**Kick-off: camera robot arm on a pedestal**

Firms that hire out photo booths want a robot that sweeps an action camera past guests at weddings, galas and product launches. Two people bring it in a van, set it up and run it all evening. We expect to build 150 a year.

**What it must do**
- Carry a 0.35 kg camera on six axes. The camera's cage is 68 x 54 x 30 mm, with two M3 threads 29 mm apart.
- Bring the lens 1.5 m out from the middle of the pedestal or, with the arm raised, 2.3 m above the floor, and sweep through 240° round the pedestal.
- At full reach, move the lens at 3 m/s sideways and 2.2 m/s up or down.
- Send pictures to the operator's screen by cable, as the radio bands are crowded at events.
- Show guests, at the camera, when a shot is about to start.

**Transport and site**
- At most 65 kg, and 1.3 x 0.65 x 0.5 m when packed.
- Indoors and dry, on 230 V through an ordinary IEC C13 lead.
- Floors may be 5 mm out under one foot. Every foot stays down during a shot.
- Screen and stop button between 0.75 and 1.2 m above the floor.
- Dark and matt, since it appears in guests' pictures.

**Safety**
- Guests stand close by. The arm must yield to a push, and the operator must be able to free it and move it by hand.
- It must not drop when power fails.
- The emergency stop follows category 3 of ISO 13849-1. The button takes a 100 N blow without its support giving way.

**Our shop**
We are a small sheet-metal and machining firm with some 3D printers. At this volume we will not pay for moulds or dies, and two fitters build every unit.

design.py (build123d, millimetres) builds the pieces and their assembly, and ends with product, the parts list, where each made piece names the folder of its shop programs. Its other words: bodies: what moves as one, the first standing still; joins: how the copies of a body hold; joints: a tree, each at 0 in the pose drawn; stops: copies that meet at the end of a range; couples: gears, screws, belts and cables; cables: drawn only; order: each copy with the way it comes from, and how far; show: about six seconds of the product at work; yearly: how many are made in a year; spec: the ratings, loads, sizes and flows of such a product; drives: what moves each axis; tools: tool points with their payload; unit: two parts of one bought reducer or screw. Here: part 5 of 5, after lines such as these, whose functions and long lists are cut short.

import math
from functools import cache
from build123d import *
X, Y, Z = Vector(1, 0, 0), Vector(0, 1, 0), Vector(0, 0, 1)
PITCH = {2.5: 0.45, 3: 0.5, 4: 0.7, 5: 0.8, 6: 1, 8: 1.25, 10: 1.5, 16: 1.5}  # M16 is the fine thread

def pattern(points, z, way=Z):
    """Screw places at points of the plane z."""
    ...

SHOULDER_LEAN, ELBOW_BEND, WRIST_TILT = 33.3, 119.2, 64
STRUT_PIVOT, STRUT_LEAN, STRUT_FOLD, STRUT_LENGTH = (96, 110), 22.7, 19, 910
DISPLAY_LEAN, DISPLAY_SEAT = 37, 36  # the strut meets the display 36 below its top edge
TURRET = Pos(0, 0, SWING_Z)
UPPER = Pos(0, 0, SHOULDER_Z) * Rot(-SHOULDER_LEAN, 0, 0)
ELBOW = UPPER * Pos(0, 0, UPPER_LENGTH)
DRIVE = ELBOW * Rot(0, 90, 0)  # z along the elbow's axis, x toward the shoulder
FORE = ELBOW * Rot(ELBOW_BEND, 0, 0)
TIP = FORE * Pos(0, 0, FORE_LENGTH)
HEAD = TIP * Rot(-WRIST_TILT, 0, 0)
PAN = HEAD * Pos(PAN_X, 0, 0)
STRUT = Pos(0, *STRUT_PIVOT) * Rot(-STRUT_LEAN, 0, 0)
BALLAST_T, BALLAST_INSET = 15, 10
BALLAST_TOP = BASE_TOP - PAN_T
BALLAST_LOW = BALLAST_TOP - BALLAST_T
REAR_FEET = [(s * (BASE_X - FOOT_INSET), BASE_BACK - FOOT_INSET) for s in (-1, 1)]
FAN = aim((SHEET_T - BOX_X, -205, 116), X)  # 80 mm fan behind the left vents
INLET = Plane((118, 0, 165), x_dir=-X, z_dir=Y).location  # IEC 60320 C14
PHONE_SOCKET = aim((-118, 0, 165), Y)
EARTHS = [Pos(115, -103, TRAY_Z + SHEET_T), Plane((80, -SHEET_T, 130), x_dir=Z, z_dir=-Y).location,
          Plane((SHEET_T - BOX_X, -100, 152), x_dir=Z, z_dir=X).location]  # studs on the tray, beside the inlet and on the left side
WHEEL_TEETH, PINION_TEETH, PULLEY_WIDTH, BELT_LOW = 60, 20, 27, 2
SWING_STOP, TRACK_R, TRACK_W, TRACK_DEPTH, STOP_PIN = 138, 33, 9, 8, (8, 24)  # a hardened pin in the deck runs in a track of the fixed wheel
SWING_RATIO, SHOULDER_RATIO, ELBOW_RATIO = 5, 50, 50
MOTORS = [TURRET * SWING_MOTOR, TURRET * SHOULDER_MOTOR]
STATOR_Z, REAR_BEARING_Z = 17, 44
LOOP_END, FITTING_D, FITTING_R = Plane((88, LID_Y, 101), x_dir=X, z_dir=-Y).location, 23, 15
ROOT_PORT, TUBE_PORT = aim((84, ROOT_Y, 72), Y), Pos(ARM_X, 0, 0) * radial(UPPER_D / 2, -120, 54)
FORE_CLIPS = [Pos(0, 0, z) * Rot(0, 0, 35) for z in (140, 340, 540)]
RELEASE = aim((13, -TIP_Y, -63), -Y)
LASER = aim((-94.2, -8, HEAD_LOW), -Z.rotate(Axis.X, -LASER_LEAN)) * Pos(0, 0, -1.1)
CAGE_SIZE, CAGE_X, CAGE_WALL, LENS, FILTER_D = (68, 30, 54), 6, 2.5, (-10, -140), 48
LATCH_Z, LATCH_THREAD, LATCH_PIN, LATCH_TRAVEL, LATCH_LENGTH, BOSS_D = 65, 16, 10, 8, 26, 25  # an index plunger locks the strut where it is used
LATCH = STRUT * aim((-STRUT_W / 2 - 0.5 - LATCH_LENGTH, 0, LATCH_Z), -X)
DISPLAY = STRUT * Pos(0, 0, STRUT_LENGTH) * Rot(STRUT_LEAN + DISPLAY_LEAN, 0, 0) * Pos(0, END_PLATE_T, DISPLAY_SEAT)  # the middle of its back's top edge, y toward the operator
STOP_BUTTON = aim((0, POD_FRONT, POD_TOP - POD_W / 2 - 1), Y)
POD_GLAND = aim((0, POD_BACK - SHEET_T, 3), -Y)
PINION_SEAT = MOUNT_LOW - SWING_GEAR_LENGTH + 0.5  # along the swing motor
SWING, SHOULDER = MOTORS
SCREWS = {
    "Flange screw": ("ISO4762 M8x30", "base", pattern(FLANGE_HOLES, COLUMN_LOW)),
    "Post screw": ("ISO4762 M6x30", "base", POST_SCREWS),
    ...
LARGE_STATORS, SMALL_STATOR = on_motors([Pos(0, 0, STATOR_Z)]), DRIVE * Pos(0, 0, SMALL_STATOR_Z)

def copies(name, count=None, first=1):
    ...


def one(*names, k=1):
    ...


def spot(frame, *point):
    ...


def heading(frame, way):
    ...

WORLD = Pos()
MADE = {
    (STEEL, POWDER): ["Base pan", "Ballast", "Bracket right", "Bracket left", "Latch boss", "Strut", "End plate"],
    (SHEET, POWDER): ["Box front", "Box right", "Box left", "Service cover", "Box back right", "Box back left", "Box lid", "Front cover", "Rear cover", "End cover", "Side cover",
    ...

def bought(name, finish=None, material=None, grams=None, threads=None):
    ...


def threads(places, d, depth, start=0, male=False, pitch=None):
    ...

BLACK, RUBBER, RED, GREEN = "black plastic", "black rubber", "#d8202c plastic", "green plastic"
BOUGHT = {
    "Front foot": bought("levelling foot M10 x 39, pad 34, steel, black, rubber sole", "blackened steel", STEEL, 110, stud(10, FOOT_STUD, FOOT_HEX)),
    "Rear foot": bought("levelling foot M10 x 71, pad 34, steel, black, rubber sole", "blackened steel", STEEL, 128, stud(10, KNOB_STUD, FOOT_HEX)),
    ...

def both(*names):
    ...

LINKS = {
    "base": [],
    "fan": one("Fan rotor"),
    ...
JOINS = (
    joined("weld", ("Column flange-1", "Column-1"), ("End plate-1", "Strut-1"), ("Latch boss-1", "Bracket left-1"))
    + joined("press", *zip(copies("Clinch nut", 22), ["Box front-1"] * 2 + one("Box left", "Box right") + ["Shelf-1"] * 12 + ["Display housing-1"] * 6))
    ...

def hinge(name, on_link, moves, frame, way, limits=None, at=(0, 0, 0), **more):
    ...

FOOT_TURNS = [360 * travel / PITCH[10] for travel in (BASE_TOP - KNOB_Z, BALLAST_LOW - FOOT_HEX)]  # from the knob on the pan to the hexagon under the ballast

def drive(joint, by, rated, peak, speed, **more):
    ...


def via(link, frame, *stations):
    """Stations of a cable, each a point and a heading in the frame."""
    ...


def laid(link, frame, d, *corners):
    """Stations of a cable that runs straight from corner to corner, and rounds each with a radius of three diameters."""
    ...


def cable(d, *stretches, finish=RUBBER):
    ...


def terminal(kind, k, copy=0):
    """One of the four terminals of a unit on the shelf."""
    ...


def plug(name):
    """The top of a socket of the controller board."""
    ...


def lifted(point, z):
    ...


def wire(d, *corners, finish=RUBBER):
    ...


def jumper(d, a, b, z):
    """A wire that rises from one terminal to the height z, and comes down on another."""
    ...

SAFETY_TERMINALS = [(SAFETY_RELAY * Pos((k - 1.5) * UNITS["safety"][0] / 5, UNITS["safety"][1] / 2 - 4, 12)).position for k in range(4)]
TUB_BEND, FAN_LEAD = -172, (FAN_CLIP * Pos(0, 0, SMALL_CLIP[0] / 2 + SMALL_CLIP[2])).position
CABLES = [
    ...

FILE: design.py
    wire(2.5, (INLET * Pos(0, -11, -32)).position, (118, -44, 154), (80, -30, 100), (80, -4, 100), (EARTHS[1] * Pos(-16, 0, 2)).position, finish=GREEN),
    cable(2.5, via("base", EARTHS[1], (-12, 0, 4, -0.3, 0, 1)), via("base", WORLD, (84, -80, 88, 0, -1, -0.3)), via("base", EARTHS[0], (-16, 0, 2, 1, 0, 0)), finish=GREEN),
    cable(2.5, via("base", EARTHS[0], (-12, 0, 4, 0, -0.3, 1)), via("base", WORLD, (104, -125, 96, 0, -1, 0), (92.5, -157, 98, -1, 0, -0.3)), finish=GREEN),
    wire(2.5, (EARTHS[1] * Pos(-12, 0, 4)).position, (80, -84, 118), (-152, -84, 118), (-179, -100, 118), (EARTHS[2] * Pos(-16, 0, 2)).position, finish=GREEN),
    wire(5, (92.5, -195, 97), (92.5, -195, 112), (122, -165, 135), (122, -165, 200), lifted(terminal("breaker", 3), 200), terminal("breaker", 3)),  # 48 V
    jumper(5, terminal("breaker", 2), terminal("relay", 3, 1), 212),
    jumper(5, terminal("relay", 0, 1), terminal("relay", 3), 208),
    jumper(5, terminal("relay", 2), terminal("clamp", 2), 212),
    jumper(4, terminal("breaker", 0), terminal("converter", 3), 196),
    jumper(4, terminal("converter", 0), plug("supply"), 190),  # 24 V
    jumper(3, plug("hub"), terminal("hub", 0), 186),
    wire(4, plug("stop"), lifted(plug("stop"), 218), (70, -80, 218), SAFETY_TERMINALS[3] - X * 30, SAFETY_TERMINALS[3]),
    *[wire(3, terminal("relay", 1, k), lifted(terminal("relay", 1, k), 200 - 10 * k), SAFETY_TERMINALS[2 - k] - X * 25, SAFETY_TERMINALS[2 - k]) for k in (0, 1)],  # coils and mirror contacts
    wire(3, FAN_LEAD - Y * 24, FAN_LEAD + Y * 17, (-150, -124, 184), lifted(plug("fan"), 184), plug("fan")),
    wire(4, terminal("hub", 2), lifted(terminal("hub", 2), 210), (-118, -120, 210), (-118, -70, 165), (PHONE_SOCKET * Pos(0, 0, -28)).position),
    *[cable(3.5, laid("base", WORLD, 3.5, *start, (105 + x, -45, 100 + z), (105 + x, 8, 100 + z)), via("base", WORLD, (55, 66 + x, 150 + z, -1, 0.3, 0.5)),
            laid("strut", STRUT, 3.5, (x, -24, 40 + z), (x, -z, 40 + z), (x, -z, LATCH_Z + 20)), via("strut", STRUT, (x, -z, STRUT_LENGTH - 65, 0, 0, 1)), end)
      for x, z, start, end in (
          (-1.9, -1.1, (plug("display"), lifted(plug("display"), 190), (60, -66, 190)), via("strut", DISPLAY, *[(-1.9, y, -DISPLAY_SEAT, 0, 1, 0) for y in (-6, 12)])),
          (1.9, -1.1, (terminal("hub", 3), lifted(terminal("hub", 3), 204), (75, -70, 204)), via("strut", DISPLAY, *[(1.9, y, -DISPLAY_SEAT, 0, 1, 0) for y in (-6, 12)])),
          (0, 2.2, (SAFETY_TERMINALS[0], SAFETY_TERMINALS[0] - X * 25),
           laid("strut", STRUT, 3.5, (0, 0, STRUT_LENGTH - 55), (0, 0, STRUT_LENGTH - 40), (0, -20, STRUT_LENGTH - 40)) + via("strut", STRUT, (0, -47, STRUT_LENGTH - 13, 0, 0, 1))
           + via("strut", DISPLAY * POD_GLAND, (0, 0, 8, 0, 0, -1), (0, 0, -2, 0, 0, -1)) + via("strut", DISPLAY, *[(0, -3, z, 0, 0, 1) for z in (14, STOP_BUTTON.position.Z - 1.5)])))],
]


# ---------------------------------------------------------------- order of assembly
def put(names, way, travel, frame=WORLD):
    return {"put": [names] if isinstance(names, str) else names, "from": heading(frame, way), "travel": travel}


def turn_in(name, first=1, count=None, reach=5):
    """Steps for screws of one kind: those that point the same way go in together."""
    size, _, places = SCREWS[name]
    steps = {}
    for k in range(first, first + (count or len(places) - first + 1)):
        way = heading(places[k - 1], Z)
        steps.setdefault(tuple(way), put([], Z, float(size.split("x")[1]) + reach, places[k - 1]))["put"].append(f"{name}-{k}")
    return list(steps.values())


def group(name, first, steps, way, travel, frame=WORLD):
    """What is built on the bench, and how it then goes in."""
    return [{"group": name, "steps": [{"put": [first] if isinstance(first, str) else first}] + steps}, put("@" + name, way, travel, frame)]


def rings(name, k=1):
    return one(f"{name} bearing inner", f"{name} bearing outer", k=k)


def large_motor(k, name):
    """The steps from a large motor's empty housing to its driver."""
    motor = MOTORS[k - 1]
    shaft = [put(f"Large rotor-{k}", Z, 70, motor), put(rings("Front", k), -Z, 45, motor), put(rings("Rear", k), Z, 40, motor), put(f"Encoder magnet-{k}", Z, 5, motor),
             put(f"Motor key-{k}", X, 25, motor)]
    return [put(one(f"{name} gearbox", f"{name} gearbox input", f"{name} gearbox output"), -Z, 10, motor), *turn_in("Motor screw", 4 * k - 3, 4, reach=55),
            put(one("Large stator", "Large windings", k=k), Z, 50, motor), *group(f"rotor {k}", f"Motor shaft-{k}", shaft, Z, 90, motor),
            put(f"Motor cap-{k}", Z, 40, motor), *turn_in("Motor cap screw", 3 * k - 2, 3), *turn_in(f"{name} hub screw", reach=25),
            put(f"Brake key-{k}", X, 40, motor), put(one("Brake", "Brake disc", k=k), Z, 25, motor), put(f"Driver carrier-{k}", Z, 12, motor), *turn_in("Brake screw", 3 * k - 2, 3),
            put(copies("Driver spacer", 3, 3 * k - 2), Z, 10, motor), put(f"Servo driver-{k}", Z, 10, motor)]


def earth_stud(k):
    return turn_in("Earth screw", k, 1) + [put(name, Z, 12, EARTHS[k - 1]) for name in one("Earth terminal", "Earth washer", "Earth nut", k=k)]


BASE_STEPS = [
    {"put": ["Ballast-1"]}, put("Base pan-1", Z, 45), put(copies("Box post", 6), Z, 10), *turn_in("Post screw"),
    *group("column", "Column-1", [put("Column flange-1", -Z, 15), put("Column cap-1", Z, 35), put("Port grommet-1", -X, 25), put("Port grommet-2", -Y, 25),
                                  put("Catch-1", -Y, 20), *turn_in("Catch screw")], Z, 20),
    *turn_in("Flange screw"),
    *[step for k in (1, 2) for step in group(f"foot {k}", f"Front foot-{k}", [put(f"Foot nut-{k}", Z, 25)], -Z, 40)], put(both("Rear foot"), -Z, 70),
    put(both("Star knob"), Z, 25), put(copies("Tray standoff", 4), Z, 15),
    *group("tray", "Tray-1", [put("Power supply-1", Z, 10), *turn_in("Supply screw"), *earth_stud(1)], Z, 160),
    put(copies("Shelf standoff", 4), Z, 15),
    *group("shelf", "Shelf-1", [put(copies("Clinch nut", 12, 5), -Z, 5), put(copies("Board standoff", 4), -Z, 12), put(one("Converter", "USB hub", "Braking clamp", "Breaker") + both("Stop relay"), Z, 10),
                                *turn_in("Unit screw"), put("Conduit clip-1", Z, 10), *turn_in("Conduit clip screw"), put("Conduit clip nut-1", Z, 30),
                                *group("controller", "Controller board-1", [put(both("Board relay"), Z, 10)], Z, 10), *turn_in("Controller screw")], Z, 80),
    *turn_in("Shelf screw"),
    *group("front", "Box front-1", [put(both("Clinch nut"), -Z, 5)], -Y, 30),
    *group("left side", "Box left-1", [put("Clinch nut-3", -Z, 5), put(one("Fan frame", "Fan rotor"), X, 20), *turn_in("Fan screw"), put(copies("Fan nut", 4), X, 12),
                                       put("Fan clip-1", X, 10), *turn_in("Fan clip screw"), put("Fan clip nut-1", X, 12), *earth_stud(3)], -X, 45),
    *group("right side", "Box right-1", [put("Clinch nut-4", -Z, 5), put("Safety relay-1", -X, 10), *turn_in("Safety relay screw"), put(both("Safety relay nut"), -X, 25)], X, 30),
    put("Service cover-1", -X, 10),
    *group("right back", "Box back right-1", [put("Mains inlet-1", Y, 40), *turn_in("Inlet screw"), put(both("Inlet nut"), -Y, 30), put("Box grommet-1", Y, 10), *earth_stud(2)], Y, 90),
    *group("left back", "Box back left-1", [put("Phone socket-1", Y, 35), put("Socket nut-1", -Y, 35)], Y, 90),
    *turn_in("Panel screw"), put("Box lid-1", -Y, 65), put(copies("Lid washer", 4), Z, 5), *turn_in("Lid screw"),
]
SWING_DRIVE = large_motor(1, "Swing") + [
    *turn_in("Swing driver screw"), put("Swing mount-1", Z, 50), *turn_in("Swing gearbox screw"),
    put("Pinion key-1", X, 40), put("Swing pinion-1", Z, 35), put("Pinion washer-1", Z, 5), *turn_in("Pinion screw"), put(copies("Mount spacer", 4), Z, 45)]
SHOULDER_DRIVE = large_motor(2, "Shoulder") + [
    put(copies("Long spacer", 3), Z, 10, SHOULDER), put("Servo driver-3", Z, 10, SHOULDER), put(copies("Driver washer", 3), Z, 10, SHOULDER), *turn_in("Shoulder driver screw")]
TURRET_STEPS = [
    put("Collar-1", Z, 40), put(rings("Swing"), Z, 30), put("Centring ring-1", Z, 20), put("Swing wheel-1", Z, 20), put("Index magnet-1", Z, 5), *turn_in("Wheel screw"),
    put("Swing hub-1", Z, 40), put("Swing belt-1", Z, 40),
    *group("deck", "Face plate-1", [put(both("Face plate dowel"), -Z, 15), put("Deck-1", -Z, 15), *turn_in("Face plate screw"), put(one("Stop pin", "Index sensor"), Z, 30)], Z, 20),
    *turn_in("Deck screw"), *group("swing drive", "Motor housing-1", SWING_DRIVE, -Z, 60), put(copies("Mount washer", 4), Z, 5), *turn_in("Mount screw"),
    *group("shoulder drive", "Motor housing-2", SHOULDER_DRIVE, -X, 240), *turn_in("Shoulder gearbox screw"),
    *group("tub", "Tub-1", [put("Tub connector-1", Z, 25), put("End strap-2", X, 10), *turn_in("End screw", 7, 2)], -Z, 210),
    *group("corner", "Corner cap-1", [put("End strap-1", X, 10), *turn_in("End screw", 3, 2)], Z, 80),
    put("End cover-1", -X, 10), *turn_in("End screw", 1, 2), *turn_in("End screw", 5, 2), put("Side cover-1", X, 15),
    *group("rear cover", "Rear cover-1", [put("Loop connector-1", Y, 20), put("Connector nut-1", -Y, 20)], Y, 20),
    *group("front cover", "Front cover-1", [*group("hook", "Dock hook-1", [put("Dock sensor-1", Y, 15)], -Y, 10), *group("block", "Dock block-1", [put("Dock sensor-2", Y, 15)], -Y, 10),
                                            *turn_in("Dock screw")], -Y, 120),
    *turn_in("Cover screw"), *turn_in("Cover tapping screw"),
    *group("root", "Root cheek-1", [put(one("Output dowel", "Tube dowel") + copies("Clamp dowel", 6), X, 25), put(copies("Tube clamp", 3), X, 15), *turn_in("Cheek screw"),
                                    put("Root saddle-1", X, 10), *turn_in("Saddle screw")], X, 20), *turn_in("Output screw"),
]
ELBOW_MOTOR = [
    put(one("Small stator", "Small windings"), X, 40),
    *group("rotor 3", "Elbow shaft-1", [put("Small rotor-1", X, 45), put(rings("Rotor"), -X, 25), put(rings("Rotor", 2), X, 25), put("Encoder magnet-3", X, 5),
                                        put("Elbow brake key-1", X, 15, DRIVE)], X, 60),
    put("Elbow lid-1", X, 25), *turn_in("Elbow lid screw"), put(one("Elbow brake", "Elbow brake disc"), X, 20), *turn_in("Elbow brake screw"),
    put(both("Encoder spacer"), X, 5), put("Elbow encoder-1", X, 10), *turn_in("Encoder screw"),
    put("Wave spacer-1", -X, 20), put("Wave generator-1", -X, 15), put("Wave washer-1", -X, 5), *turn_in("Wave end screw"), *turn_in("Wave set screw", reach=30), *turn_in("Grease plug")]
ELBOW_DRIVE = [
    put(rings("Elbow"), -X, 15), put("Bearing retainer-1", -X, 10), *turn_in("Retainer screw"), put("Elbow hub-1", X, 50), put("Flexspline-1", X, 30), *turn_in("Flexspline screw"),
    put("Circular spline-1", X, 12), *turn_in("Spline screw"), *group("elbow motor", "Elbow motor housing-1", ELBOW_MOTOR, X, 20), *turn_in("Elbow housing screw")]
UPPER_ARM = [
    *group("plug", "Elbow plug-1", [put(one("Plug bush", "Motor bush") + both("Plug dowel"), Z, 20, UPPER)], -Z, 20, UPPER), *turn_in("Plug screw", reach=75),
    put("Upper tube-1", -Z, 75, UPPER), put("Elbow shell front-1", -Y, 45, UPPER), put("Elbow shell rear-1", Y, 45, UPPER), *turn_in("Neck screw"), *turn_in("Barrel screw"),
    put(copies("Upper clip", 3), Y, 15, UPPER), *turn_in("Upper clip screw")]
TILT_GROUP = [put(both("Head pin"), -X, 10), put(rings("Tilt"), -X, 30), put("Neck ring-1", -X, 40), put(rings("Tilt", 2), -X, 18), put(["Wrist servo-2", "Servo shaft-2"], X, 15),
              *turn_in("Tilt set screw", reach=10)]
FOREARM = [
    put("Buffer-1", Y, 12, FORE), put("Forearm tube-1", Z, 50, FORE), *turn_in("Cross screw"), put(copies("Forearm clip", 3), -Y, 15, FORE * FORE_CLIPS[0]), *turn_in("Forearm clip screw"),
    *group("spindle", "Roll spindle-1", [put(rings("Roll"), Z, 50, TIP), put(rings("Roll", 2), Z, 25, TIP), put("Circlip-1", Z, 15, TIP)], Z, 45, TIP), put("Spindle pin-1", X, 35),
    put(one("Wrist servo", "Servo shaft"), Z, 15, TIP), *turn_in("Roll set screw"),
    *group("tip bottom", "Tip bottom-1", [put(one("Release switch", "Release button"), -Y, 25, TIP), put("Release nut-1", Y, 22, TIP), put(both("Shell dowel"), Y, 10, TIP)], -Y, 30, TIP),
    *group("tilt", "Tilt shaft-1", TILT_GROUP, Y, 30, TIP), *group("tip top", "Tip top-1", [put("Dock magnet-1", -Y, 20, TIP)], Y, 30, TIP),
    *turn_in("Tip screw", reach=20), *turn_in("Tilt servo screw"), *turn_in("Roll servo screw", reach=10), put("Tilt shim-1", -X, 10),
    *group("head", "Head-1", [put("Marking laser-1", Z, 22, HEAD * LASER), put("Dock magnet-2", Z, 55, HEAD), put("Head grommet-1", Z, 8, HEAD)], -X, 12),
    *turn_in("Head screw", reach=65),
    put(["Wrist servo-3", "Servo shaft-3"], Z, 75, HEAD), *turn_in("Pan servo screw"), put(both("Head board spacer"), Z, 25, HEAD), put("Head board-1", Z, 20, HEAD),
    *turn_in("Head board screw"), put("Diffuser-1", Z, 12, HEAD), *turn_in("Diffuser screw")]
CAMERA = [put("Filter-1", -Y, 8, PAN), put("Camera-1", Y, 40, PAN), put("Cage door-1", Y, 12, PAN), put("Camera plug-1", -Z, 15, PAN), put("Stem-1", Z, 10, PAN), *turn_in("Cage screw")]
PANEL = [
    put(copies("Clinch nut", 6, 17) + one("Display bush"), Y, 22, DISPLAY),
    *group("pod", "Stop pod-1", [put(one("Stop switch", "Stop button"), Y, 32, DISPLAY), put("Stop switch nut-1", -Y, 45, DISPLAY),
                                 *group("pod lid", "Pod lid-1", [put("Pod grommet-1", -Y, 10, DISPLAY)], -Y, 10, DISPLAY), *turn_in("Pod lid screw")], -Y, 35, DISPLAY),
    *turn_in("Pod screw"), put("Touch display-1", Y, 35, DISPLAY), *turn_in("Display screw")]
STRUT_STEPS = [
    put("Bracket right-1", Z, 10), *group("bracket", "Bracket left-1", [put("Latch boss-1", -X, 10)], Z, 10), put(both("Stop sleeve"), Y, 60), *turn_in("Stop bolt"), put(both("Stop nut"), -X, 15),
    *group("strut", "Strut-1", [put("End plate-1", Y, 10, DISPLAY), put(both("Strut grommet"), -Y, 10, STRUT), *group("display", "Display housing-1", PANEL, Y, 10, DISPLAY),
                                *turn_in("Plate screw")], Z, 100, STRUT),
    put(both("Friction washer"), Z, 70), *turn_in("Pivot bolt"), put("Pivot nut-1", -X, 15), *turn_in("Bracket screw"), put(one("Latch body", "Latch pin"), -X, 40)]
ORDER = [
    *BASE_STEPS, *TURRET_STEPS, *group("upper arm", "Gear housing-1", ELBOW_DRIVE + UPPER_ARM, Z, 235, UPPER), *turn_in("Pinch screw"), put("Tube bush-1", Z, 10, UPPER * TUBE_PORT),
    put("Root cover-1", X, 75), *turn_in("Root cover screw"),
    *group("cable lid", "Cable lid-1", [put("Arm connector-1", Z, 8, UPPER * LOOP_END)], -Y, 10, UPPER), *turn_in("Cable lid screw"),
    *group("forearm", "Knuckle-1", FOREARM, -X, 20), *turn_in("Knuckle screw", reach=30), put("Knuckle plug-1", -X, 12),
    *group("camera", "Cage-1", CAMERA, -Z, 15, PAN), put("Stem pin-1", -X, 25), put("Thumb screw-1", Y, 12, PAN), *STRUT_STEPS]

product = {
    "name": "Glambot six-axis camera arm",
    "yearly": 150,
    "pieces": {
        **{name: {"folder": name.lower().replace(" ", "_"), "material": material, "finish": finish} for (material, finish), names in MADE.items() for name in names},
        **BOUGHT,
        **{name: bought(size, "blackened steel") for name, (size, _, _) in SCREWS.items()},
    },
    "bodies": {link: members + [copy for name in SCREWS if SCREWS[name][1] == link for copy in copies(name)] for link, members in LINKS.items()},
    "joins": JOINS,
    # Docked: swing 6, shoulder 206, elbow -292.5, tilt 62. The buffer then lies in the catch's slot, and the two magnets face the dock's sensors.
    "joints": [
        hinge("swing", "base", "turret", TURRET, Z, [-SWING_STOP, SWING_STOP]),  # the controller keeps 3 degrees off the stops
        hinge("shoulder", "turret", "upper arm", UPPER, X, [-7, 206], after={"swing": 6, "elbow": -230}),
        hinge("elbow", "upper arm", "forearm", ELBOW, X, [-292.5, 54], after={"shoulder": SHOULDER_LEAN, "tilt": WRIST_TILT}),  # it folds to either side
        hinge("roll", "forearm", "tip", TIP, Z, [-150, 150]),
        hinge("tilt", "tip", "head", TIP, X, [-135, 135]),
        hinge("pan", "head", "camera", PAN, Z, [-170, 170]),
        hinge("pinion", "turret", "pinion", SWING, -Z, at=(0, 0, PINION_SEAT)),
        hinge("swing rotor", "turret", "swing rotor", SWING, -Z, at=(0, 0, STATOR_Z)),
        hinge("shoulder rotor", "turret", "shoulder rotor", SHOULDER, -Z, at=(0, 0, STATOR_Z)),
        hinge("elbow rotor", "upper arm", "elbow rotor", SMALL_STATOR, Z),
        hinge("fan", "base", "fan", FAN, Z, at=(0, 0, 12)),
        hinge("strut", "base", "strut", STRUT, X, [0, STRUT_FOLD], holds_by=["Latch pin-1", "Strut-1"], after={"latch": LATCH_TRAVEL}),
        {**hinge("latch", "base", "latch", LATCH, Z, [0, LATCH_TRAVEL]), "type": "slide"},
        *[{**hinge(foot, "base", foot, Pos(x, y, BALLAST_LOW), Z, FOOT_TURNS), "type": "screw", "pitch": PITCH[10]} for foot, (x, y) in zip(("left foot", "right foot"), REAR_FEET)],
        {**hinge("stop button", "strut", "stop button", DISPLAY * STOP_BUTTON, -Z, [0, 2.4]), "type": "slide"},
        {**hinge("release button", "tip", "release button", TIP * RELEASE, -Z, [0, 1.4]), "type": "slide"},
    ],
    "stops": [{"joint": "strut", "at": 0, "between": ["Strut-1", "Stop sleeve-1"]}, {"joint": "strut", "at": STRUT_FOLD, "between": ["Strut-1", "Stop sleeve-2"]},
              *[{"joint": "swing", "at": s * SWING_STOP, "between": ["Stop pin-1", "Swing wheel-1"]} for s in (-1, 1)],
              *[{"joint": foot, "at": at, "between": [f"{piece}-{k}", stop]} for k, foot in enumerate(("left foot", "right foot"), 1)
                for at, piece, stop in zip(FOOT_TURNS, ("Star knob", "Rear foot"), ("Base pan-1", "Ballast-1"))]],
    "couples": [
        {"follows": "pinion", "drive": "swing", "between": ["Swing pinion-1", "Swing wheel-1"], "belt": "Swing belt-1", "ratio": -WHEEL_TEETH / PINION_TEETH},
        {"follows": "swing rotor", "drive": "pinion", "ratio": SWING_RATIO, "between": ["Swing gearbox input-1", "Swing gearbox output-1"], "unit": True},
        {"follows": "shoulder rotor", "drive": "shoulder", "ratio": SHOULDER_RATIO, "between": ["Shoulder gearbox input-1", "Shoulder gearbox output-1"], "unit": True},
        {"follows": "elbow rotor", "drive": "elbow", "ratio": -ELBOW_RATIO, "between": ["Wave generator-1", "Flexspline-1"], "unit": True},
    ],
    "drives": [
        drive("swing", one("Large stator", "Large rotor"), 17, 40, 120, brake=True),
        drive("shoulder", one("Large stator", "Large rotor", k=2), 56, 60, 90, brake=True),  # the controller's limit; the motor could give 80
        drive("elbow", one("Small stator", "Small rotor"), 16, 34, 120, brake=True),
        drive("roll", one("Wrist servo", "Servo shaft"), 1.5, 3, 240),
        drive("tilt", one("Wrist servo", "Servo shaft", k=2), 1.5, 3, 180),
        drive("pan", one("Wrist servo", "Servo shaft", k=3), 1.5, 3, 240),
    ],
    "tools": [{"on": "Stem-1", "at": spot(PAN, CAGE_X, 0, LENS[1]), "payload_kg": 0.35}],
    "cables": CABLES,
    "order": ORDER,
    "show": [
        {"move": {"swing": -60, "shoulder": 55, "elbow": -70, "tilt": 20, "pan": 45}, "seconds": 1.6},
        {"light": True, "seconds": 0.3},
        {"move": {"swing": 80, "shoulder": 100, "elbow": -95, "roll": 35, "tilt": -10, "pan": -60}, "seconds": 1.8},
        {"move": {"swing": 10, "shoulder": 40, "elbow": -100, "roll": -50, "tilt": 65, "pan": 20}, "seconds": 1.4},
        {"move": {"swing": 0, "shoulder": 0, "elbow": 0, "roll": 0, "tilt": 0, "pan": 0}, "seconds": 1.4},
    ],
    "spec": {"grams": 59000, "volts": 230, "loads": [{"on": "Stop button-1", "newtons": 100, "way": heading(DISPLAY, -Y), "at": spot(DISPLAY * STOP_BUTTON, 0, 0, 15)}]},
}
product["pieces"]["Ballast"]["threads"] = threads(pattern(REAR_FEET, BALLAST_TOP), 10, BALLAST_T)
